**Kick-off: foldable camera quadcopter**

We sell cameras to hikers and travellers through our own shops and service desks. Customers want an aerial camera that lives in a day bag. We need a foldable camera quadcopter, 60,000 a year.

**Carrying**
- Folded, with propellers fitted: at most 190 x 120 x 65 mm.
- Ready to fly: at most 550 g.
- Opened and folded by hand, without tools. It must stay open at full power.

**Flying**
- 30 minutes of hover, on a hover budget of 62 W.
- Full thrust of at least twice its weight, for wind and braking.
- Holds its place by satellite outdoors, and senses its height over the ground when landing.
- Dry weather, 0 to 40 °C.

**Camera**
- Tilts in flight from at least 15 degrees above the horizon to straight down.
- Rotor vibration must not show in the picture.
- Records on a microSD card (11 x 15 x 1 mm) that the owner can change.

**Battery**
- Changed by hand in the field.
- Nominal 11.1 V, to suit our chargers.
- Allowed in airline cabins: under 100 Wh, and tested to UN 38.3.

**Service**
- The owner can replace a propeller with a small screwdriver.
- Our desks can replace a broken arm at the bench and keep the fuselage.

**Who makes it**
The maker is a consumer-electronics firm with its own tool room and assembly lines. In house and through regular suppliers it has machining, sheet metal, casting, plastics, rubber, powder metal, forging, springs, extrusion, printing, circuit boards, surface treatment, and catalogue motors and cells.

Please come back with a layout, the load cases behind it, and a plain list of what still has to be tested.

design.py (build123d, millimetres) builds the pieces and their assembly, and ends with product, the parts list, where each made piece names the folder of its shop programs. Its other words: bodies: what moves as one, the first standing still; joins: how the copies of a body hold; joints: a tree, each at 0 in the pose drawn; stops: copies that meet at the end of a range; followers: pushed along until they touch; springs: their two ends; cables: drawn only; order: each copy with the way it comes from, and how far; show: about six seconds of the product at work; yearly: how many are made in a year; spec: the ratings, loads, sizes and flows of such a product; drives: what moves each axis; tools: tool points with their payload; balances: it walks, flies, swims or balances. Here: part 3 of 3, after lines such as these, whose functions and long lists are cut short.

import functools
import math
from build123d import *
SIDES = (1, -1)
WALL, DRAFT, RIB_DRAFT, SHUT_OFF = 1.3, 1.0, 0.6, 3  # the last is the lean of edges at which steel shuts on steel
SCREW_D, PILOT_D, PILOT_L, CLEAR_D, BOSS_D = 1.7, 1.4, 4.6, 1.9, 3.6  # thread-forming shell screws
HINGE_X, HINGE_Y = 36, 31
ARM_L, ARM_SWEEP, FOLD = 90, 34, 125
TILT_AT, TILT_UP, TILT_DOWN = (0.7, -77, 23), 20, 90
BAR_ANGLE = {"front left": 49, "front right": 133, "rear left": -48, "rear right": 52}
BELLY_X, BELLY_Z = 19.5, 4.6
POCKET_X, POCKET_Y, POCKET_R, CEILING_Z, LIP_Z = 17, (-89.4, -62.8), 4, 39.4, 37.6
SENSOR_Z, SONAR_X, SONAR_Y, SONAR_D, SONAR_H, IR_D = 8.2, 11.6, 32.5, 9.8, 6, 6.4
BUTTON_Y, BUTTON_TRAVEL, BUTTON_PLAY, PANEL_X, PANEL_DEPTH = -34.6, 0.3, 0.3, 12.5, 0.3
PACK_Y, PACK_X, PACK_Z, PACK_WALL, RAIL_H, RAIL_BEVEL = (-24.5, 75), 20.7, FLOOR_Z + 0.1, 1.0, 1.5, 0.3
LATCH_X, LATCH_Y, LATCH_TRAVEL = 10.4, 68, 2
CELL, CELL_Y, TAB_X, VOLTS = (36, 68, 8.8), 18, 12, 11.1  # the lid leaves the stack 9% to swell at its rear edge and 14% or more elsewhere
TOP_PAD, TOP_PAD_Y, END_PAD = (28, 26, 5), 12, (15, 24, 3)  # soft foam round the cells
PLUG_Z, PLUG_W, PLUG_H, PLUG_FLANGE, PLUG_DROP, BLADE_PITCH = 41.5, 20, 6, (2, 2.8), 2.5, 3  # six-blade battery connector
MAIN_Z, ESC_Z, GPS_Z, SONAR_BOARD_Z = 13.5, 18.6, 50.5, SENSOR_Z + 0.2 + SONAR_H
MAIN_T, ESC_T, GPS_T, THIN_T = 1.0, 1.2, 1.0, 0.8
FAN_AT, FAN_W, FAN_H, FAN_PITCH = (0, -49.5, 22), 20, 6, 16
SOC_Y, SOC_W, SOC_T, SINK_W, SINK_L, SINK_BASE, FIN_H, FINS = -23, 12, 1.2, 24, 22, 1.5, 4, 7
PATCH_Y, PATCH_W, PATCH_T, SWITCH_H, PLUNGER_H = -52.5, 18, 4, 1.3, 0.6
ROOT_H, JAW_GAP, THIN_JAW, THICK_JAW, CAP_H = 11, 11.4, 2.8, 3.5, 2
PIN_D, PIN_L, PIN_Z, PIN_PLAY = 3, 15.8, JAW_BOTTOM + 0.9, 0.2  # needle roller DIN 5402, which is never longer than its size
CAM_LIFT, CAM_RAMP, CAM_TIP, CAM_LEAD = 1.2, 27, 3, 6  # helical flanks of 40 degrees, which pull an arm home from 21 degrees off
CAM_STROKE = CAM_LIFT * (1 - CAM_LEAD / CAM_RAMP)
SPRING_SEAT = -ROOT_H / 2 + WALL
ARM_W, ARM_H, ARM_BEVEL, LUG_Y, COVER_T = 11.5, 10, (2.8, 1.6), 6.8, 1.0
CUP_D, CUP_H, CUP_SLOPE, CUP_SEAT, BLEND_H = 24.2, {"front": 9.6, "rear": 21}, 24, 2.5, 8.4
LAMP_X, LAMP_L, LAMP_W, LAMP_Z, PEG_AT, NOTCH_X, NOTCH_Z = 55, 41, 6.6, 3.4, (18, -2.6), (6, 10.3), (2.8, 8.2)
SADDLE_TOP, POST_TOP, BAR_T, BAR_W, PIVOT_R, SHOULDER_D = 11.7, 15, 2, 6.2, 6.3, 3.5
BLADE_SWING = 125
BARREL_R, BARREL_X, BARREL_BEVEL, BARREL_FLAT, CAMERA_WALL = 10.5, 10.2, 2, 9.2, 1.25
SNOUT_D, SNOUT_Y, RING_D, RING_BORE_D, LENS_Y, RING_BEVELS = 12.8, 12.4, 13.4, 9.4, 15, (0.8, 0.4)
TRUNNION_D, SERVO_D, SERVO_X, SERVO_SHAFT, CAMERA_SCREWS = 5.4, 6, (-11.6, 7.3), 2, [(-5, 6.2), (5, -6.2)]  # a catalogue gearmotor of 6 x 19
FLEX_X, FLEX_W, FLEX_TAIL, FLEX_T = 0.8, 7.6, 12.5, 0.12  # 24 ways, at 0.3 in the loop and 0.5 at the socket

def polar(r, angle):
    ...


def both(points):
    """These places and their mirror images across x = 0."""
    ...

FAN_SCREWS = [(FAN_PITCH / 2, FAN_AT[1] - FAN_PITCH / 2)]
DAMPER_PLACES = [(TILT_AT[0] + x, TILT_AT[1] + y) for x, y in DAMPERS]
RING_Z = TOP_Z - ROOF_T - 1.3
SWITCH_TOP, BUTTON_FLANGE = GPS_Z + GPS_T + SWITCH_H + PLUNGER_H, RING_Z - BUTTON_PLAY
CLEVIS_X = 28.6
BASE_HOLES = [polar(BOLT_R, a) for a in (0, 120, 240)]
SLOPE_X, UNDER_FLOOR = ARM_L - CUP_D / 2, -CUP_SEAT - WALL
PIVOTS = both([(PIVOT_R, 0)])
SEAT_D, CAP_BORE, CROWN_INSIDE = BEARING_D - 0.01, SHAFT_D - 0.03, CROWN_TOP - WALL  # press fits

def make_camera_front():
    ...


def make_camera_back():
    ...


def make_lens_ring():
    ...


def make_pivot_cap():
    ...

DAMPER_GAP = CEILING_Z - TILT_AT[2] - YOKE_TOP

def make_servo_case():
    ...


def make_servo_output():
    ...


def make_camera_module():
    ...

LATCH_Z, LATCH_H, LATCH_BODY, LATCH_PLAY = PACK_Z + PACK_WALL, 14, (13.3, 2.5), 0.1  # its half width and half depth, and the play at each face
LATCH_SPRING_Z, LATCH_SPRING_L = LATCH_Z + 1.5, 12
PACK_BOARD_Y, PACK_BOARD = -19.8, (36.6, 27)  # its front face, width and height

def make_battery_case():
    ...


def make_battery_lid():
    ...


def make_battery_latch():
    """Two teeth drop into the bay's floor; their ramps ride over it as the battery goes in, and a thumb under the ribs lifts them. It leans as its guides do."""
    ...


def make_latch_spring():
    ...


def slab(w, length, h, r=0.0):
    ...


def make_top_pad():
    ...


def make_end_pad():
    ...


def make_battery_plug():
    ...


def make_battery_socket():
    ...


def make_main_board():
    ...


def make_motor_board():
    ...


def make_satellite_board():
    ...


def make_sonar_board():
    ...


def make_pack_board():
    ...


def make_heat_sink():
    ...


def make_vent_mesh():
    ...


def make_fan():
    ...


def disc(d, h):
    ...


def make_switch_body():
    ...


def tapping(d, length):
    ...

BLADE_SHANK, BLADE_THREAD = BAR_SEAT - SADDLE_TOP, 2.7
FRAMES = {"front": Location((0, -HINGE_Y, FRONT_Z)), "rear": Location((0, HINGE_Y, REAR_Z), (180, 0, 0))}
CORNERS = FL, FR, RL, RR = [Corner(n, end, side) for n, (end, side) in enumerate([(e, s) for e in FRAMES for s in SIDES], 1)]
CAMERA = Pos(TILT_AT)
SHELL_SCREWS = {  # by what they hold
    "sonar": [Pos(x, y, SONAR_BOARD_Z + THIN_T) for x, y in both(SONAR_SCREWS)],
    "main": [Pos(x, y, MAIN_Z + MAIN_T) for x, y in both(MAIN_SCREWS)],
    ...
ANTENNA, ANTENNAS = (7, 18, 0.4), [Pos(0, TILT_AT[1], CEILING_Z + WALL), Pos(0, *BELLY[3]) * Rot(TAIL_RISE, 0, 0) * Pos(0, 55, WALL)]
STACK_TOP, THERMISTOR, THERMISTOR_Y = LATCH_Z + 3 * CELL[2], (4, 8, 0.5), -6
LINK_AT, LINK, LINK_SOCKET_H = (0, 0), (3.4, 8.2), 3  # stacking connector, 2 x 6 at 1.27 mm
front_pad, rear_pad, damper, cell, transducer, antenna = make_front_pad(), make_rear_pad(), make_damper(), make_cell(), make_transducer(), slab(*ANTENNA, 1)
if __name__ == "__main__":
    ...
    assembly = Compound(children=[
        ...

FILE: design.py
        CAMERA * make_pivot_cap(),  # Pivot cap-1
        *[Pos(x, y, CEILING_Z - DAMPER_GAP / 2) * damper for x, y in DAMPER_PLACES],  # Damper
        CAMERA * make_camera_front(),  # Camera front-1
        CAMERA * make_camera_back(),  # Camera back-1
        CAMERA * Rot(90, 0, 0) * make_lens_ring(),  # Lens ring-1
        CAMERA * make_camera_module(),  # Camera module-1
        CAMERA * make_servo_case(),  # Tilt servo case-1
        CAMERA * make_servo_output(),  # Tilt servo output-1
        *[CAMERA * Pos(x, 1.2, z) * Rot(-90, 0, 0) * tapping(1.6, 5) for x, z in CAMERA_SCREWS],  # Camera screw
        Location() * make_battery_case(),  # Battery case-1
        Location() * make_battery_lid(),  # Battery lid-1
        Location() * make_battery_latch(),  # Battery latch-1
        Pos(0, LATCH_Y, LATCH_SPRING_Z) * make_latch_spring(),  # Latch spring-1
        *[Pos(0, CELL_Y, LATCH_Z + k * CELL[2]) * cell for k in range(3)],  # Cell
        Pos(0, TOP_PAD_Y, STACK_TOP) * make_top_pad(),  # Top pad-1
        *[Pos(0, CELL_Y + s * CELL[1] / 2, LATCH_Z + 0.5 + END_PAD[1] / 2) * Rot(-90 * s, 0, 0) * make_end_pad() for s in SIDES],  # End pad
        Pos(0, THERMISTOR_Y, STACK_TOP) * slab(*THERMISTOR),  # Cell thermistor-1
        Pos(0, PACK_BOARD_Y + THIN_T, LATCH_Z) * Rot(90, 0, 0) * make_pack_board(),  # Pack board-1
        Location() * make_battery_socket(),  # Battery socket-1
        Location() * make_battery_plug(),  # Battery plug-1
        Pos(0, 0, MAIN_Z) * make_main_board(),  # Main board-1
        Pos(0, SOC_Y, MAIN_Z - SOC_T) * slab(SOC_W, SOC_W, SOC_T),  # Video processor-1
        Pos(0, SOC_Y, MAIN_Z - SOC_T) * make_heat_sink(),  # Heat sink-1
        Pos(0, 0, BELLY_Z + WALL) * make_vent_mesh(),  # Vent mesh-1
        Pos(FAN_AT) * make_fan(),  # Fan-1
        Pos(0, 0, ESC_Z) * make_motor_board(),  # Motor board-1
        Pos(*LINK_AT, MAIN_Z + MAIN_T) * slab(*LINK, LINK_SOCKET_H),  # Stacking socket-1
        Pos(*LINK_AT, MAIN_Z + MAIN_T + LINK_SOCKET_H) * slab(*LINK, ESC_Z - MAIN_Z - MAIN_T - LINK_SOCKET_H),  # Stacking header-1
        Pos(0, 0, GPS_Z) * make_satellite_board(),  # Satellite board-1
        Pos(0, PATCH_Y, GPS_Z + GPS_T) * slab(PATCH_W, PATCH_W, PATCH_T, 2),  # Patch antenna-1
        Pos(0, BUTTON_Y, GPS_Z + GPS_T) * make_switch_body(),  # Switch body-1
        Pos(0, BUTTON_Y, SWITCH_TOP - PLUNGER_H - 0.6) * disc(1.8, PLUNGER_H + 0.6),  # Switch plunger-1
        Pos(0, 0, SONAR_BOARD_Z) * make_sonar_board(),  # Sonar board-1
        *[Pos(x, y, SONAR_BOARD_Z - SONAR_H) * transducer for x, y in both([(SONAR_X, SONAR_Y)])],  # Sonar transducer
        Pos(0, SONAR_Y, SENSOR_Z) * disc(IR_D, 0.5),  # Infrared window-1
        *[place * antenna for place in ANTENNAS],  # Radio antenna
        *[place * tapping(SCREW_D, 5) for places in SHELL_SCREWS.values() for place in places],  # Shell screw
        *[Pos(x, y, FAN_AT[2] + FAN_H) * tapping(SCREW_D, 10) for x, y in both(FAN_SCREWS)],  # Fan screw
    ])


# ---------------------------------------------------------------- the product
def copies(name, *numbers):
    return [f"{name}-{n}" for n in numbers or (1,)]


def pair(name, c):
    return copies(name, 2 * c.n - 1, 2 * c.n)


def screws(held):
    first = 1 + sum(len(SHELL_SCREWS[k]) for k in list(SHELL_SCREWS)[:list(SHELL_SCREWS).index(held)])
    return copies("Shell screw", *range(first, first + len(SHELL_SCREWS[held])))


def xyz(place, *point):
    return [round(v, 3) for v in (place * Pos(*point or (0, 0, 0))).position]


def way(place, *direction):
    return [round(v, 4) for v in (place * Pos(*direction)).position - place.position]


def made(folder, material, finish, **more):
    return {"folder": folder, "material": material, "finish": finish, **more}


def thread(d, pitch, z0, z1, male=True, x=0, y=0):
    return {"male": male, "d": d, "pitch": pitch, "from": [x, y, z0], "to": [x, y, z1]}


def blades(c):
    return copies("CW blade" if c.hand > 0 else "CCW blade", *((1, 2) if c.end == "front" else (3, 4)))


def put(what, come_from=None, travel=30, **more):
    return {"put": [what] if isinstance(what, str) else what, **({"from": come_from, "travel": travel} if come_from else {}), **more}


def group(name, *steps):
    return {"group": name, "steps": list(steps)}


UP, DOWN, AHEAD, ASTERN = [0, 0, 1], [0, 0, -1], [0, -1, 0], [0, 1, 0]
SHELL, NYLON, GREY, BLACK = "PC-ABS", "PA6-GF30", "#3c3c43 plastic", "#26262a plastic"
STATOR, SERVO = "wound stator 2204, 12 slots, 1400 rpm/V, 11.1 V 6 A", "planetary gear motor 6 x 19, 136:1, 5 V 0.3 W"
SWITCH = "tact switch 4.2 x 3.2, 16 V 50 mA"
MOULDED_GREY = ["Hull", "Bay deck", "Nose cover", "Power button", "Battery case", "Battery lid"]
MOULDED_NYLON = ["Hinge frame", "Left shoulder cap", "Right shoulder cap", "Left foot", "Right foot", "Hub bar", "CW blade", "CCW blade"] + [f"{c.title} {k}" for k in ("arm", "cover") for c in CORNERS]
BOARDS = ["Main board", "Motor board", "Satellite board", "Sonar board", "Lamp board", "Pack board"]


def folder(name):
    return name.lower().replace(" ", "_")


pieces = {
    **{name: made(folder(name), SHELL, GREY) for name in MOULDED_GREY},
    **{name: made(folder(name), NYLON, GREY) for name in MOULDED_NYLON},
    **{name: made(folder(name), SHELL, "#4a4b53 plastic") for name in ("Camera yoke", "Drive cheek", "Pivot cap", "Camera front", "Camera back")},
    **{name: made(folder(name), "PC", "#cfd3e0 plastic") for name in ("Light strip", "Button ring", "Arm lens")},
    **{name: made(folder(name), "FR4", "green") for name in BOARDS},
    **{name: made(folder(name), "rubber EPDM", "black rubber") for name in ("Front pad", "Rear pad")},
    **{name: made(folder(name), "foam", "black foam") for name in ("Top pad", "End pad")},
    **{name: made(folder(name), "spring steel", "steel") for name in ("Detent spring", "Latch spring")},
    "Detent cam": made("detent_cam", "stainless steel 420", "stainless steel"),
    "Detent follower": made("detent_follower", "stainless steel 420", "stainless steel"),
    "Battery latch": made("battery_latch", "acetal (POM)", BLACK),
    "Damper": made("damper", "silicone", "black rubber"),
    "Motor base": made("motor_base", "aluminium 6061-T6", "black anodised aluminium", threads=[thread(2, 0.4, -CUP_SEAT, 0, False, x, y) for x, y in BASE_HOLES]),
    "Rotor cap": made("rotor_cap", "aluminium A380", "#37373d paint", threads=[thread(2, 0.4, SADDLE_TOP, CROWN_INSIDE, False, x, y) for x, y in PIVOTS]),
    "Flux ring": made("flux_ring", "mild steel S235", "#37373d paint"),
    "Motor shaft": made("motor_shaft", "stainless steel 420", "stainless steel"),
    "Lens ring": made("lens_ring", "aluminium 6061-T6", "aluminium"),
    "Heat sink": made("heat_sink", "aluminium 6063-T6", "aluminium"),
    "Stator core": {"bought": STATOR, "material": "electrical steel", "finish": "#39452f paint", "grams": 5.2},
    "Stator winding": {"bought": STATOR, "material": "copper", "finish": "copper", "grams": 4.2},
    "Magnet ring": {"bought": "neodymium magnet ring, 14 poles, 25.2 x 22.5 x 4.6", "material": "neodymium", "finish": "nickel", "grams": 3},
    "Bearing outer ring": {"bought": "BEARING 683"},
    "Bearing inner ring": {"bought": "BEARING 683"},
    "Shaft shim": {"bought": "shim washer 3 x 4.2 x 0.3", "material": "brass", "finish": "brass"},
    "Shaft clip": {"bought": "DIN6799 2.3"},
    "Hinge pin": {"bought": f"needle roller DIN 5402 {PIN_D} x {PIN_L}", "material": "bearing steel 100Cr6", "finish": "steel"},
    "Motor screw": {"bought": "ISO7045 M2x4", "finish": "blackened steel"},  # with thread locker
    "Cover screw": {"bought": "ISO7045 M2x5", "finish": "blackened steel"},  # with thread locker
    "Shell screw": {"bought": "TAPPING 1.7x5", "finish": "blackened steel"},
    "Fan screw": {"bought": "TAPPING 1.7x10", "finish": "blackened steel"},
    "Foot screw": {"bought": "TAPPING 1.6x5", "finish": "blackened steel"},
    "Camera screw": {"bought": "TAPPING 1.6x5", "finish": "blackened steel"},
    "Cam screw": {"bought": "countersunk thread-forming screw 1.6 x 4", "material": "steel", "finish": "blackened steel", "threads": [thread(1.6, -0.5, -0.7, -4)]},

    "Blade screw": {"bought": "shoulder screw M2, shoulder 3.5 x 4.7, with locking patch", "material": "steel", "finish": "blackened steel", "threads": [thread(2, 0.4, -BLADE_SHANK, -BLADE_SHANK - BLADE_THREAD)]},
    "Blade washer": {"bought": "curved spring washer 3.6 x 6 x 0.1, free height 0.6", "material": "stainless spring steel 301", "finish": "stainless steel", "flexible": True},
    "Camera module": {"bought": "camera module 13 MP 1/3.06 inch, 117 degree lens, four lanes, with motion sensor and 24-way flat cable, 2.8 V 0.4 W", "material": "plastic", "finish": "black plastic", "grams": 1.8},
    "Tilt servo case": {"bought": SERVO, "material": "steel", "finish": "steel", "grams": 2},
    "Tilt servo output": {"bought": SERVO, "material": "steel", "finish": "steel", "grams": 0.2},
    "Cell": {"bought": "lithium polymer pouch cell 883668, 3.7 V 2800 mAh 10 C", "material": "aluminium", "finish": "aluminium", "grams": 53},
    "Cell thermistor": {"bought": "film NTC thermistor 10k with two leads", "material": "plastic", "finish": "#b8741a plastic", "grams": 0.05},
    "Battery socket": {"bought": "battery blade socket, 6 ways, 3 mm pitch, 25 A", "material": "plastic", "finish": "black plastic", "grams": 1},
    "Battery plug": {"bought": "battery blade plug, 6 ways, 3 mm pitch, 25 A", "material": "plastic", "finish": "black plastic", "grams": 1.4},
    "Video processor": {"bought": "video and radio processor with memory, BGA 12 x 12, 3.3 V 2.2 W", "material": "plastic", "finish": "black plastic", "grams": 0.5},
    "Stacking socket": {"bought": "keyed board socket 2 x 6, 1.27 mm, 1 A a pin", "material": "plastic", "finish": "black plastic", "grams": 0.15},
    "Stacking header": {"bought": "keyed board header 2 x 6, 1.27 mm, 1 A a pin", "material": "plastic", "finish": "black plastic", "grams": 0.1},
    "Vent mesh": {"bought": "perforated stainless gauze 0.3", "material": "stainless steel", "finish": "stainless steel", "grams": 0.6},
    "Fan": {"bought": "fan 20 x 20 x 6, 5 V 0.4 W", "material": "plastic", "finish": "black plastic", "grams": 2.5},
    "Patch antenna": {"bought": "ceramic satellite patch antenna 18 x 18 x 4", "material": "ceramic", "finish": "#c9a98a plastic", "grams": 5.5},
    "Switch body": {"bought": SWITCH, "material": "plastic", "finish": "steel", "grams": 0.05},
    "Switch plunger": {"bought": SWITCH, "material": "plastic", "finish": "black plastic", "grams": 0.01},
    "Sonar transducer": {"bought": "ultrasonic transducer 9.8 x 6, 40 kHz", "material": "aluminium", "finish": "black plastic", "grams": 0.7},
    "Infrared window": {"bought": "infrared pass filter 6.4 x 0.5", "material": "glass", "finish": "black plastic", "grams": 0.05},
    "Radio antenna": {"bought": "flexible 5.8 GHz antenna, self-adhesive", "material": "plastic", "finish": "black plastic", "grams": 0.2},
}

bodies = {
    "fuselage": ["Hull-1"],
    "camera": ["Camera front-1", "Camera back-1", "Lens ring-1", "Camera module-1", "Tilt servo case-1", *copies("Camera screw", 1, 2)],
    "battery": ["Battery case-1", "Battery lid-1", "Latch spring-1", "Pack board-1", "Battery socket-1", *copies("Cell", 1, 2, 3), "Top pad-1", *copies("End pad", 1, 2), "Cell thermistor-1"],
    "latch": ["Battery latch-1"],
    "button": ["Power button-1", "Switch plunger-1"],  # the plunger stays behind when the button rises in its play
}
joins = [  # cells, pads, antennas and the shoulder caps, which peel off for the hinge's screws, lie on adhesive film, named glue
    *[[a, b, "glue"] for a, b in (
        ("Light strip-1", "Nose cover-1"), ("Button ring-1", "Nose cover-1"), ("Front pad-1", "Hull-1"), ("Front pad-2", "Hull-1"), ("Rear pad-1", "Left foot-1"), ("Rear pad-2", "Right foot-1"),
        ("Left shoulder cap-1", "Hinge frame-1"), ("Right shoulder cap-1", "Hinge frame-1"), ("Drive cheek-1", "Camera yoke-1"), ("Pivot cap-1", "Camera yoke-1"), ("Lens ring-1", "Camera front-1"),
        ("Camera module-1", "Camera front-1"), ("Cell-1", "Battery case-1"), ("Cell-2", "Cell-1"), ("Cell-3", "Cell-2"),
        ("Top pad-1", "Cell-3"), ("End pad-1", "Cell-2"), ("End pad-2", "Cell-2"), ("End pad-2", "Pack board-1"), ("Cell thermistor-1", "Cell-3"),
        ("Tilt servo case-1", "Camera front-1"), ("Tilt servo output-1", "Drive cheek-1"),
        ("Heat sink-1", "Video processor-1"), ("Vent mesh-1", "Hull-1"), ("Infrared window-1", "Hull-1"), ("Radio antenna-1", "Hull-1"), ("Radio antenna-2", "Hull-1"), ("Pack board-1", "Battery case-1"))],
    *[[a, b, "solder"] for a, b in (
        ("Battery socket-1", "Pack board-1"), ("Video processor-1", "Main board-1"), ("Stacking socket-1", "Main board-1"), ("Stacking header-1", "Motor board-1"),
        ("Patch antenna-1", "Satellite board-1"), ("Switch body-1", "Satellite board-1"),
        ("Sonar transducer-1", "Sonar board-1"), ("Sonar transducer-2", "Sonar board-1"))],
    *[[damper, host, "snap"] for damper in copies("Damper", 1, 2, 3, 4) for host in ("Camera yoke-1", "Hull-1")],
    ["Battery lid-1", "Battery case-1", "weld"],  # ultrasonic
]
joints = [
    {"name": "camera tilt", "type": "hinge", "on": "fuselage", "moves": "camera", "at": list(TILT_AT), "axis": [1, 0, 0], "range": [-TILT_UP, TILT_DOWN]},
    {"name": "battery", "type": "slide", "on": "fuselage", "moves": "battery", "at": [0, 25, PACK_Z], "axis": ASTERN, "range": [0, 100], "comes_out": True, "after": {"latch": LATCH_TRAVEL},
     "holds_by": ["Battery latch-1", "Bay deck-1"]},
    {"name": "latch", "type": "slide", "on": "battery", "moves": "latch", "at": [0, LATCH_Y, LATCH_Z], "axis": UP, "range": [0, LATCH_TRAVEL]},
    {"name": "power button", "type": "slide", "on": "fuselage", "moves": "button", "at": [0, BUTTON_Y, RING_Z], "axis": DOWN, "range": [-BUTTON_PLAY, BUTTON_TRAVEL], "holds_by": ["Switch plunger-1", "Switch body-1"]},
]
stops = [
    {"joint": "latch", "at": 0, "between": ["Battery latch-1", "Battery case-1"]}, {"joint": "latch", "at": LATCH_TRAVEL, "between": ["Battery latch-1", "Battery lid-1"]},
    {"joint": "battery", "at": 0, "between": ["Battery case-1", "Bay deck-1"]},
    {"joint": "power button", "at": -BUTTON_PLAY, "between": ["Power button-1", "Button ring-1"]}, {"joint": "power button", "at": BUTTON_TRAVEL, "between": ["Switch plunger-1", "Switch body-1"]},
]
springs = [{"copy": "Latch spring-1", "from": ["latch", [0, LATCH_Y, LATCH_SPRING_Z]], "to": ["battery", [0, LATCH_Y, LATCH_SPRING_Z + LATCH_SPRING_L]]}]
drives = [{"joint": "camera tilt", "by": ["Tilt servo output-1", "Tilt servo case-1"], "rated": 0.01, "peak": 0.025, "speed": 60}]
followers, arm_steps, blade_steps = [], {}, []
STOW = {"front": (100, 84), "rear": (93, 90)}  # how far the inner and the outer blade swing to lie along the folded arm


def stowed(c, short=0):
    """The values of a rotor and its blades at which the arm can fold; short: the degrees that the rotor has still to turn."""
    turn = (c.heading - BAR_ANGLE[c.name] + 180) % 360 - 180 + c.hand * (90 - short)
    return {f"{c.name} rotor": -c.hand * turn, f"{c.name} blade 1": c.hand * STOW[c.end][0], f"{c.name} blade 2": -c.hand * STOW[c.end][1]}


for c in CORNERS:
    n, limb, rotor, shell, cover = c.n, f"{c.name} arm", f"{c.name} rotor", f"{c.title} arm-1", f"{c.title} cover-1"
    own, up, down = {name: f"{name}-{n}" for name in pieces}, way(c.motor, 0, 0, 1), way(c.motor, 0, 0, -1)
    outer, inner, frame_copy = pair("Bearing outer ring", c), pair("Bearing inner ring", c), f"Hinge frame-{1 + (c.end == 'rear')}"
    bodies[limb] = [shell, cover, *outer, *pair("Cover screw", c), *(own[k] for k in ("Arm lens", "Lamp board", "Motor base", "Stator core", "Stator winding", "Motor screw", "Detent spring"))]
    bodies[rotor] = [*inner, *pair("Blade screw", c), *pair("Blade washer", c), *(own[k] for k in ("Rotor cap", "Flux ring", "Magnet ring", "Motor shaft", "Shaft shim", "Shaft clip", "Hub bar"))]
    bodies[f"{c.name} detent"] = [own["Detent follower"]]
    joins += [[own["Arm lens"], cover, "glue"], [own["Lamp board"], own["Arm lens"], "glue"], [own["Stator core"], own["Motor base"], "glue"], [own["Magnet ring"], own["Flux ring"], "glue"],
              [own["Rotor cap"], own["Flux ring"], "glue"], [own["Motor shaft"], own["Rotor cap"], "press"], [own["Shaft clip"], own["Motor shaft"], "snap"],
              *[[ring, own["Motor base"], "press"] for ring in outer], *[[ring, own["Motor shaft"], "press"] for ring in inner]]  # the inner rings are a push fit between hub and shim
    first = CORNERS[n - 3]  # a rear arm folds after the front arm of its side
    joints += [
        {"name": f"{c.name} fold", "type": "hinge", "on": "fuselage", "moves": limb, "at": xyz(c.hinge), "axis": [0, 0, c.hand], "range": [0, FOLD],
         "after": {**({**stowed(first), f"{first.name} fold": FOLD} if c.end == "rear" else {}), **stowed(c)}, "holds_by": [own["Detent follower"], own["Detent cam"]]},
        {"name": f"{c.name} detent", "type": "slide", "on": limb, "moves": f"{c.name} detent", "at": xyz(c.follower), "axis": way(c.hinge, 0, 0, 1), "range": [-CAM_LIFT, CAM_LIFT - CAM_STROKE]},
        {"name": rotor, "type": "hinge", "on": limb, "moves": rotor, "at": xyz(c.motor), "axis": way(c.motor, 0, 0, -c.hand)}]
    stops += [{"joint": f"{c.name} fold", "at": at, "between": [shell, frame_copy]} for at in (0, FOLD)]
    for k, (blade, place) in enumerate(zip(blades(c), c.blades), 1):
        bodies[f"{c.name} blade {k}"] = [blade]
        joints.append({"name": f"{c.name} blade {k}", "type": "hinge", "on": rotor, "moves": f"{c.name} blade {k}", "at": xyz(place), "axis": up, "range": [-BLADE_SWING, BLADE_SWING],
                       "holds_by": [pair("Blade washer", c)[k - 1], blade]})
        stops += [{"joint": f"{c.name} blade {k}", "at": s * BLADE_SWING, "between": [blade, own["Rotor cap"]]} for s in SIDES]
    followers.append({"joint": f"{c.name} detent", "between": [own["Detent follower"], own["Detent cam"]], "toward": 1})
    springs.append({"copy": own["Detent spring"], "from": [limb, xyz(c.hinge, 0, 0, SPRING_SEAT)], "to": [f"{c.name} detent", xyz(c.follower)]})
    drives.append({"joint": rotor, "by": [own["Stator core"], own["Magnet ring"]], "rated": 0.02, "peak": 0.032, "speed": 72000})  # 6.8 mN m an ampere: 1.2 N at 7,900 rpm and 2.3 A, 2.7 N at 12,000 rpm and 4.8 A
    arm_steps[c] = [
        group(f"{c.name} bell", put(own["Rotor cap"]), put(own["Motor shaft"], down), put(own["Flux ring"], down), put(own["Magnet ring"], down)),
        # A hollow anvil backs the upper inner ring through the empty lower seat as the shaft goes in; the lower bearing follows, pressed on both rings at once
        group(f"{c.name} motor", put(own["Motor base"]), put([outer[1], inner[1]], up), put([own["Stator core"], own["Stator winding"]], up),
              put(f"@{c.name} bell", up), put([outer[0], inner[0]], down), put(own["Shaft shim"], down), put(own["Shaft clip"], way(c.rotor, -1, 0, 0), 14)),
        group(f"{c.name} lamp", put(cover), put(own["Arm lens"], UP), put(own["Lamp board"], UP)),
        group(limb, put(shell), put(f"@{c.name} motor", up), put(own["Motor screw"], down), put(f"@{c.name} lamp", DOWN),
              put(pair("Cover screw", c), path=[[5.2 * v for v in down], [0, 0, -30]]))]
    blade_steps += [put(blades(c), up), put(pair("Blade washer", c), up), put(own["Hub bar"], up), put(pair("Blade screw", c), up)]


def frame_steps(end, number, cam_screws):
    corners, mouth = [c for c in CORNERS if c.end == end], way(FRAMES[end], 0, 0, 1)
    return [step for c in corners for step in arm_steps[c]] + [group(
        f"{end} arms", put(f"Hinge frame-{number}"), *[put(f"@{c.name} arm", way(c.arm, 1, 0, 0)) for c in corners],
        *[put(copies(name, *(c.n for c in corners)), mouth) for name in ("Hinge pin", "Detent spring", "Detent follower", "Detent cam")], put(copies("Cam screw", *cam_screws), mouth))]


aircraft_steps = [
    put("Hull-1"), put(copies("Front pad", 1, 2), DOWN), put("Infrared window-1", DOWN), put("Vent mesh-1", UP, 50), put(copies("Radio antenna", 1, 2), UP, 50),
    group("sonar", put("Sonar board-1"), put(copies("Sonar transducer", 1, 2), DOWN)), put("@sonar", UP, 50), put(screws("sonar"), UP),
    group("computer", put("Main board-1"), put("Stacking socket-1", UP), put("Video processor-1", DOWN), put("Heat sink-1", DOWN)), put("@computer", UP, 50), put(screws("main"), UP),
    group("speed controller", put("Motor board-1"), put("Stacking header-1", DOWN)), put("@speed controller", UP, 40), put(screws("motor"), UP),
    group("camera", put("Camera front-1"), put("Camera module-1", ASTERN), put(["Tilt servo case-1", "Tilt servo output-1"], ASTERN), put("Camera back-1", ASTERN),
          put(copies("Camera screw", 1, 2), ASTERN), put("Lens ring-1", AHEAD), put("Drive cheek-1", [-1, 0, 0])),
    group("camera mount", put("Camera yoke-1"), put(copies("Damper", 1, 2, 3, 4), UP), put("@camera", DOWN), put("Pivot cap-1", [1, 0, 0])), put("@camera mount", DOWN, 40),
    put("Fan-1", UP), put(copies("Fan screw", 1, 2), UP),
    *frame_steps("front", 1, (1, 2, 3, 4)), *frame_steps("rear", 2, (5, 6)), put("@front arms", UP, 40), put("@rear arms", UP, 50), put(screws("frames"), UP),
    put(["Left shoulder cap-1", "Right shoulder cap-1"], UP), put(["Left foot-1", "Right foot-1"], DOWN), put(copies("Foot screw", 1, 2), DOWN), put(copies("Rear pad", 1, 2), DOWN),
    group("receiver", put("Satellite board-1"), put("Patch antenna-1", UP), put(["Switch body-1", "Switch plunger-1"], UP)),
    put("Bay deck-1", UP, 40), put(screws("deck"), UP),
    put("Battery plug-1", path=[[0, 0, PLUG_DROP + 0.2], [0, -8, 0], [0, 0, 20]]),  # it came in with the motor board, on its leads, and stood ahead of the deck's way
    group("top", put("Nose cover-1"), put("Light strip-1", DOWN), put("Button ring-1", DOWN), put("Power button-1", DOWN), put("@receiver", DOWN), put(screws("satellite"), DOWN)),
    put("@top", UP, 40), put(screws("bay"), ASTERN), put(screws("hood"), DOWN, 40), *blade_steps,
]
order = [  # the cells' long tabs are soldered to the board outside the case, from the sides, and fold up as the board closes on its pad
    group("cell stack", put("Cell-1"), put("Cell-2", UP), put("Cell-3", UP), put("End pad-1", ASTERN), put("End pad-2", AHEAD), put("Pack board-1", AHEAD), put("Battery socket-1", AHEAD),
          put("Cell thermistor-1", UP), put("Top pad-1", UP)),
    put("Battery case-1"), put("@cell stack", UP, 40),
    put("Battery latch-1", UP, 40), put("Latch spring-1", UP), put("Battery lid-1", UP),
    group("aircraft", *aircraft_steps), put("@aircraft", AHEAD, 105, aside={"Battery latch-1": [0, 0, LATCH_TRAVEL]}),  # the latch rides up over the floor of the bay
]


def lead(d, finish, *corners):
    """A cable along corners (body, point), each rounded to a little over three diameters; a third item is its direction there."""
    through, points = [], [Vector(c[1]) for c in corners]
    for k, (body, _, *heading) in enumerate(corners):
        legs = [(b - a).normalized() for a, b in zip(points[max(k - 1, 0):k + 1], points[max(k - 1, 0) + 1:k + 2])]
        if heading or len(legs) == 1:
            spots = [(points[k], Vector(heading[0]) if heading else legs[0])]
        else:
            reach = max(3.2 * d * math.tan(math.radians(legs[0].get_angle(legs[1])) / 2), 0.6)
            spots = [(points[k] - legs[0] * reach, legs[0]), (points[k] + legs[1] * reach, legs[1])]
        through += [[body, [round(v, 2) for v in p], [round(v, 3) for v in t]] for p, t in spots]
    return {"d": d, "finish": finish, "through": through}


def fixed(*points):
    return [("fuselage", p) for p in points]


def ribbon(cores, pitch, *points):
    """The thin cores of a plugged lead, side by side along x; the first is red."""
    return [lead(LAMP_WIRE_D, "black rubber" if k else "red rubber", *fixed(*((x + (k - (cores - 1) / 2) * pitch, y, z) for x, y, z in points))) for k in range(cores)]


WIRE_D, LAMP_WIRE_D, POWER_D, COAX_D, FINE_D = 1.0, 0.6, 1.9, 1.13, 0.3  # 26, 30 and 18 AWG, coaxial lead and 36 AWG
SLEEVE_D, BUNDLE = 3, [(0.58, 0), (-0.29, 0.5), (-0.29, -0.5), (0.47, 0.82), (0.47, -0.82)]  # where each wire of an arm lies in its braided sleeve: outward, upward
LAMP_PADS = (3 - LAMP_L / 2, 1.6)  # on the lamp board
PAD_X, PAD_Y, POWER_X, SIGNAL_PAD = (13.8, 11.2, 8.6, 6.6, 5.1), 14.6, 2.2, (0.75, -18)  # on the motor board: three phases and the lamp pair of each arm, the supply, and the pack's two signals
ESC_TOP, MAIN_TOP = ESC_Z + ESC_T, MAIN_Z + MAIN_T
SOCKETS = {"satellite": (-12.4, -32), "camera": (0, -39.3), "fan": (14.5, -32), "sonar": (0, 11), "front antenna": (15.2, -26.8), "rear antenna": (-3, -8.6)}  # on the main board
GPS_SOCKET, SONAR_SOCKET, THERMISTOR_PAD = (-5.2, -34.5), (0, 26), (0.8, 25.4)


def round_root(c, out=0.0, up=0.0):
    """The way from an arm's wire window round its root to the port. As the arm folds, 15 mm of it slide through the port into a loop inside the hull."""
    leave, enter = 124, 206
    (u, v), (x, y) = polar(out, leave - 90), polar(out, enter - 90)
    along, aside = polar(1, enter)
    return [(f"{c.name} arm", xyz(c.arm, sum(NOTCH_X) / 2 - 0.4 + u, c.hand * (ARM_W / 2 - 0.2 + v), ROOT_H / 2 + up), way(c.arm, *polar(1, c.hand * leave), 0)),
            ("fuselage", (c.side * (CLEVIS_X + x), c.aft * (HINGE_Y - 5.6 - y), c.hinge.position.Z + up), (c.side * along, -c.aft * aside, 0))]


def sleeve(c):
    return lead(SLEEVE_D, "black fabric", *round_root(c), ("fuselage", (c.side * 22, c.aft * (HINGE_Y - 1.9), c.hinge.position.Z), (-c.side, c.aft * 0.45, 0)))


def arm_wire(c, k):
    """Wire k of an arm, from its coil or the lamp board through the hinge and its loop to a soldered hole, beside which adhesive holds it on the board. The lamps' plus is red."""
    phase, (out, up), y = k < 3, BUNDLE[k], (1.3, 0, -1.3, -c.hand * LAMP_PADS[1], c.hand * LAMP_PADS[1])[k]
    d = WIRE_D if phase else LAMP_WIRE_D
    at = lambda u, v, z: (f"{c.name} arm", xyz(c.arm, u, c.hand * v, z))
    z, level, x, pad_z, lamp_z = ROOT_H / 2 + up, c.hinge.position.Z + up, c.side * PAD_X[k], ESC_TOP + d / 2, LAMP_Z + THIN_T + d / 2
    start = [at(SLOPE_X + 2.7, y, CUP_H[c.end] + 0.6), at(SLOPE_X + 2.7, y, 5.6), at(31, y, 5.6)] if phase else [at(LAMP_X + LAMP_PADS[0], y, lamp_z), at(32, y, lamp_z)]
    lane = c.aft * (HINGE_Y - 1.2 - out)
    loop = [(x, lane, 27.1), (x, -37.5, 27.1), (x, -37.5, pad_z)] if c.end == "front" else [(x, 19.3, pad_z)]
    return lead(d, "red rubber" if k == 3 else "black rubber", *start, at(20, 1.2 + out, z), at(10.7 + out / 2, 1.2 + out, z), *round_root(c, out, up),
                *fixed((c.side * 20.5, lane, level), (x, lane, level), *loop, (x, c.aft * PAD_Y, pad_z)))


def camera_flex():
    """Out of the seam of the housing and over its back, where a loop rolls as it tilts, so that it bends and never twists; then through the pocket's ceiling and under the fan."""
    (_, y, z), x, r, wall = TILT_AT, TILT_AT[0] + FLEX_X, BARREL_R + 0.3, POCKET_Y[1] - 0.25
    on_barrel = lambda body, a: (body, (x, y + polar(r, a)[0], z + polar(r, a)[1]), (0, *polar(1, a - 90)))
    over, down, level = CEILING_Z + WALL + 1, POCKET_Y[1] + WALL + 1.1, MAIN_TOP + 0.8
    return lead(FLEX_T, "black plastic", *[("camera", (x, y + b, z + h)) for b, h in ((-4.5, 4.2), (-4.5, 6.5), (0.15, 8), (0.15, r))], on_barrel("camera", 78), on_barrel("fuselage", 45), on_barrel("fuselage", 0),
                ("fuselage", (x, (y + r + wall) / 2, z - 3), ASTERN), ("fuselage", (x, wall, z - 1), UP),
                *fixed((x, wall, CEILING_Z - 4), (x, wall - 0.6, CEILING_Z - 1), (x, wall - 0.6, over), (x, down, over), (x, down, 18), (0, -48, level), (0, SOCKETS["camera"][1] - 2.5, level)))


def supply_lead(d, finish, x, y):
    """From the battery plug to the motor board, with a bow that lets the plug lift out of its seat."""
    return lead(d, finish, *fixed((x, -28.4, PLUG_Z - PLUG_H / 2), (x, -28.4, 34.5), (x, -37.5, ESC_TOP + POWER_D / 2), (x, y - 3, ESC_TOP + POWER_D / 2), (x, y, ESC_TOP + d / 2)))


def cell_tab(x, z):
    """Folded once, up and back again."""
    y, board = CELL_Y - CELL[1] / 2, PACK_BOARD_Y + THIN_T + 0.1
    return lead(0.2, "nickel", *[("battery", (x, *p)) for p in ((y, z), (y - 1.2, z), (y - 1.2, z + 3), (board, z + 3), (board, z - 1))])


# Supply rails
#   VBAT  11.1 V from three cells, through the pack board's switch and fuses and the blade connector, on two 18 AWG leads to the motor board: 5.6 A in hover, 20 A at most; each arm's lamps behind a 0.25 A fuse
#   +5V   2 A, stepped down on the main board behind a 2 A fuse: fan and the tilt motor's bridge
#   +3V3  2 A, stepped down on the main board: flight controller, video and radio processor, inertial unit, barometer, card, sonar and satellite boards
#   +2V8  0.3 A, regulated down from +3V3: camera module and the processor's camera port
# Rotors: one controller and three half bridges of 12 A each on the motor board, on three 26 AWG wires through the hinge. A shunt under each bridge, read by an amplifier, limits it to 4.8 A, pulse by pulse,
#   and a stalled motor is cut; back-EMF stands for an encoder, and the driver brakes.
# Lamps: a pair beside each motor's wires, switched on the motor board. Motor board to main board: the stacking connector.
# Camera: one 24-way flat cable with four video lanes to the video processor, which writes the card. Two of its ways feed the tilt motor from a bridge on the main board;
#   the module's own motion sensor reads the tilt, beyond the play of the gears, and damping grease in the pivot keeps that play from rattling.
# Sonar and infrared, fan, and satellite receiver with compass and power button: one plugged lead each. Radio: two coaxial leads to the processor, which passes the pilot's commands
#   to the flight controller on a serial line.
# The pack's switch is open, and the whole aircraft dead, unless the KEY blade stands at the pack's plus: the power button or a charger puts it there, which wakes the monitor.
#   The flight controller then holds it there, and lets go at a long press. On the DATA blade the pack reports charge, current and the cells' temperature.
# There is no stop button: a motor controller stops its motor as soon as the throttle pulses end, and a long press of the power button cuts the drives.
cables = [
    *[arm_wire(c, k) for c in CORNERS for k in range(5)], *[sleeve(c) for c in CORNERS],
    *[supply_lead(POWER_D, colour, s * POWER_X, -PAD_Y) for s, colour in ((1, "red rubber"), (-1, "black rubber"))],
    *[supply_lead(LAMP_WIRE_D, "grey rubber", s * SIGNAL_PAD[0], SIGNAL_PAD[1]) for s in SIDES],
    camera_flex(),
    *[lead(FINE_D, colour, *[("camera", xyz(CAMERA, x, y + shift, z)) for x, y, z in ((SERVO_X[1], -1, 0), (8.3, -1, 0), (8.3, -1, 6.1), (4, -3.2, 6.1), (4, -4.6, 4.2))])
      for shift, colour in ((0, "red rubber"), (-0.5, "black rubber"))],  # from the tilt motor to two ways of the flat cable
    *ribbon(7, 0.65, (GPS_SOCKET[0], GPS_SOCKET[1] - 2.5, GPS_Z - 1.6), (GPS_SOCKET[0], -44, GPS_Z - 2.4),  # folded to and fro, so that the nose cover lifts off by 60 before it is unplugged
            *[(SOCKETS["satellite"][0], y, z) for y, z in ((-58, 46), (-58, 41.6), (-44, 41.6), (-44, 37.2), (-58, 37.2), (-58, 32.8), (-46, 32.8), (-46, MAIN_TOP + 1.9), (SOCKETS["satellite"][1] - 2.5, MAIN_TOP + 1.9))]),
    *[lead(LAMP_WIRE_D, colour, *fixed((FAN_W / 2, FAN_AT[1] + 4 - s, FAN_AT[2] + 1), (SOCKETS["fan"][0] + s, FAN_AT[1] + 4 - s, FAN_AT[2] + 1), (SOCKETS["fan"][0] + s, FAN_AT[1] + 4, MAIN_TOP + 1.9),
                                       (SOCKETS["fan"][0] + s, SOCKETS["fan"][1] + 0.6, MAIN_TOP + 1.9))) for s, colour in ((-0.5, "red rubber"), (0.5, "black rubber"))],
    *ribbon(4, 1, (0, SONAR_SOCKET[1] - 2.5, SONAR_BOARD_Z + THIN_T + 1.4), (0, SOCKETS["sonar"][1] + 2.5, MAIN_TOP + 1.5)),
    lead(COAX_D, "grey rubber", *fixed((2, -69, CEILING_Z + WALL + 1), (9, -65.5, CEILING_Z + WALL + 1), (15.2, -55, CEILING_Z + WALL + 1), (15.2, -55, 15.8), (15.2, -45, MAIN_Z - 1.4), (*SOCKETS["front antenna"], MAIN_Z - 1.3))),
    lead(COAX_D, "grey rubber", *fixed((-3, 49, 12.1), (-3, 44, 11.5), (-3, 38, 11.5), (*SOCKETS["rear antenna"], MAIN_Z - 1.3))),
    *[cell_tab(s * TAB_X, LATCH_Z + (k + 0.5) * CELL[2]) for k in range(3) for s in SIDES],
    *[lead(FINE_D, "black rubber", *[("battery", (s * THERMISTOR_PAD[0], y, z)) for y, z in (
        (THERMISTOR_Y - THERMISTOR[1] / 2, STACK_TOP + 0.3), (CELL_Y - CELL[1] / 2 - 0.5, STACK_TOP + 0.3), (PACK_BOARD_Y + THIN_T, LATCH_Z + THERMISTOR_PAD[1]))]) for s in SIDES],
]

READY = {**stowed(FL), **stowed(FR), **stowed(RL, 90), **stowed(RR, 90)}  # the rear blades stand aside while the front motors pass
REAR_STOWED = {**stowed(RL), **stowed(RR)}
SPIN = {f"{c.name} rotor": 1440 for c in CORNERS}

product = {
    "name": "Foldable camera quadcopter",
    "yearly": 60000,
    "pieces": pieces, "bodies": bodies, "joins": joins, "joints": joints, "stops": stops, "followers": followers, "springs": springs, "drives": drives, "cables": cables, "order": order,
    "balances": True,
    "tools": [{"on": "Camera module-1", "at": [TILT_AT[0], TILT_AT[1] - LENS_Y, TILT_AT[2]], "payload_kg": 0}],
    "show": [
        {"move": READY, "seconds": 0.6}, {"move": {f"{c.name} fold": FOLD for c in (FL, FR)}, "seconds": 0.6},
        {"move": REAR_STOWED, "seconds": 0.3}, {"move": {f"{c.name} fold": FOLD for c in (RL, RR)}, "seconds": 0.7},
        {"move": {f"{c.name} fold": 0 for c in (RL, RR)}, "seconds": 0.6}, {"move": READY, "seconds": 0.3},
        {"move": {f"{c.name} fold": 0 for c in (FL, FR)}, "seconds": 0.6}, {"move": {joint: 0 for joint in READY}, "seconds": 0.5},
        {"move": {**{joint: turn / 2 for joint, turn in SPIN.items()}, "camera tilt": TILT_DOWN}, "seconds": 1.2, "steady": True, "light": True},
        {"move": {**SPIN, "camera tilt": -TILT_UP}, "seconds": 1.2, "steady": True},
    ],
    "spec": {"grams": 480, "size": [None, None, 58], "volts": VOLTS, "watts": 62, "run_hours": 0.5,
             "loads": [{"on": f"Rotor cap-{c.n}", "newtons": 2.7, "way": way(c.motor, 0, 0, 1)} for c in (FL, RL)]},  # full thrust; the right side is the same
}
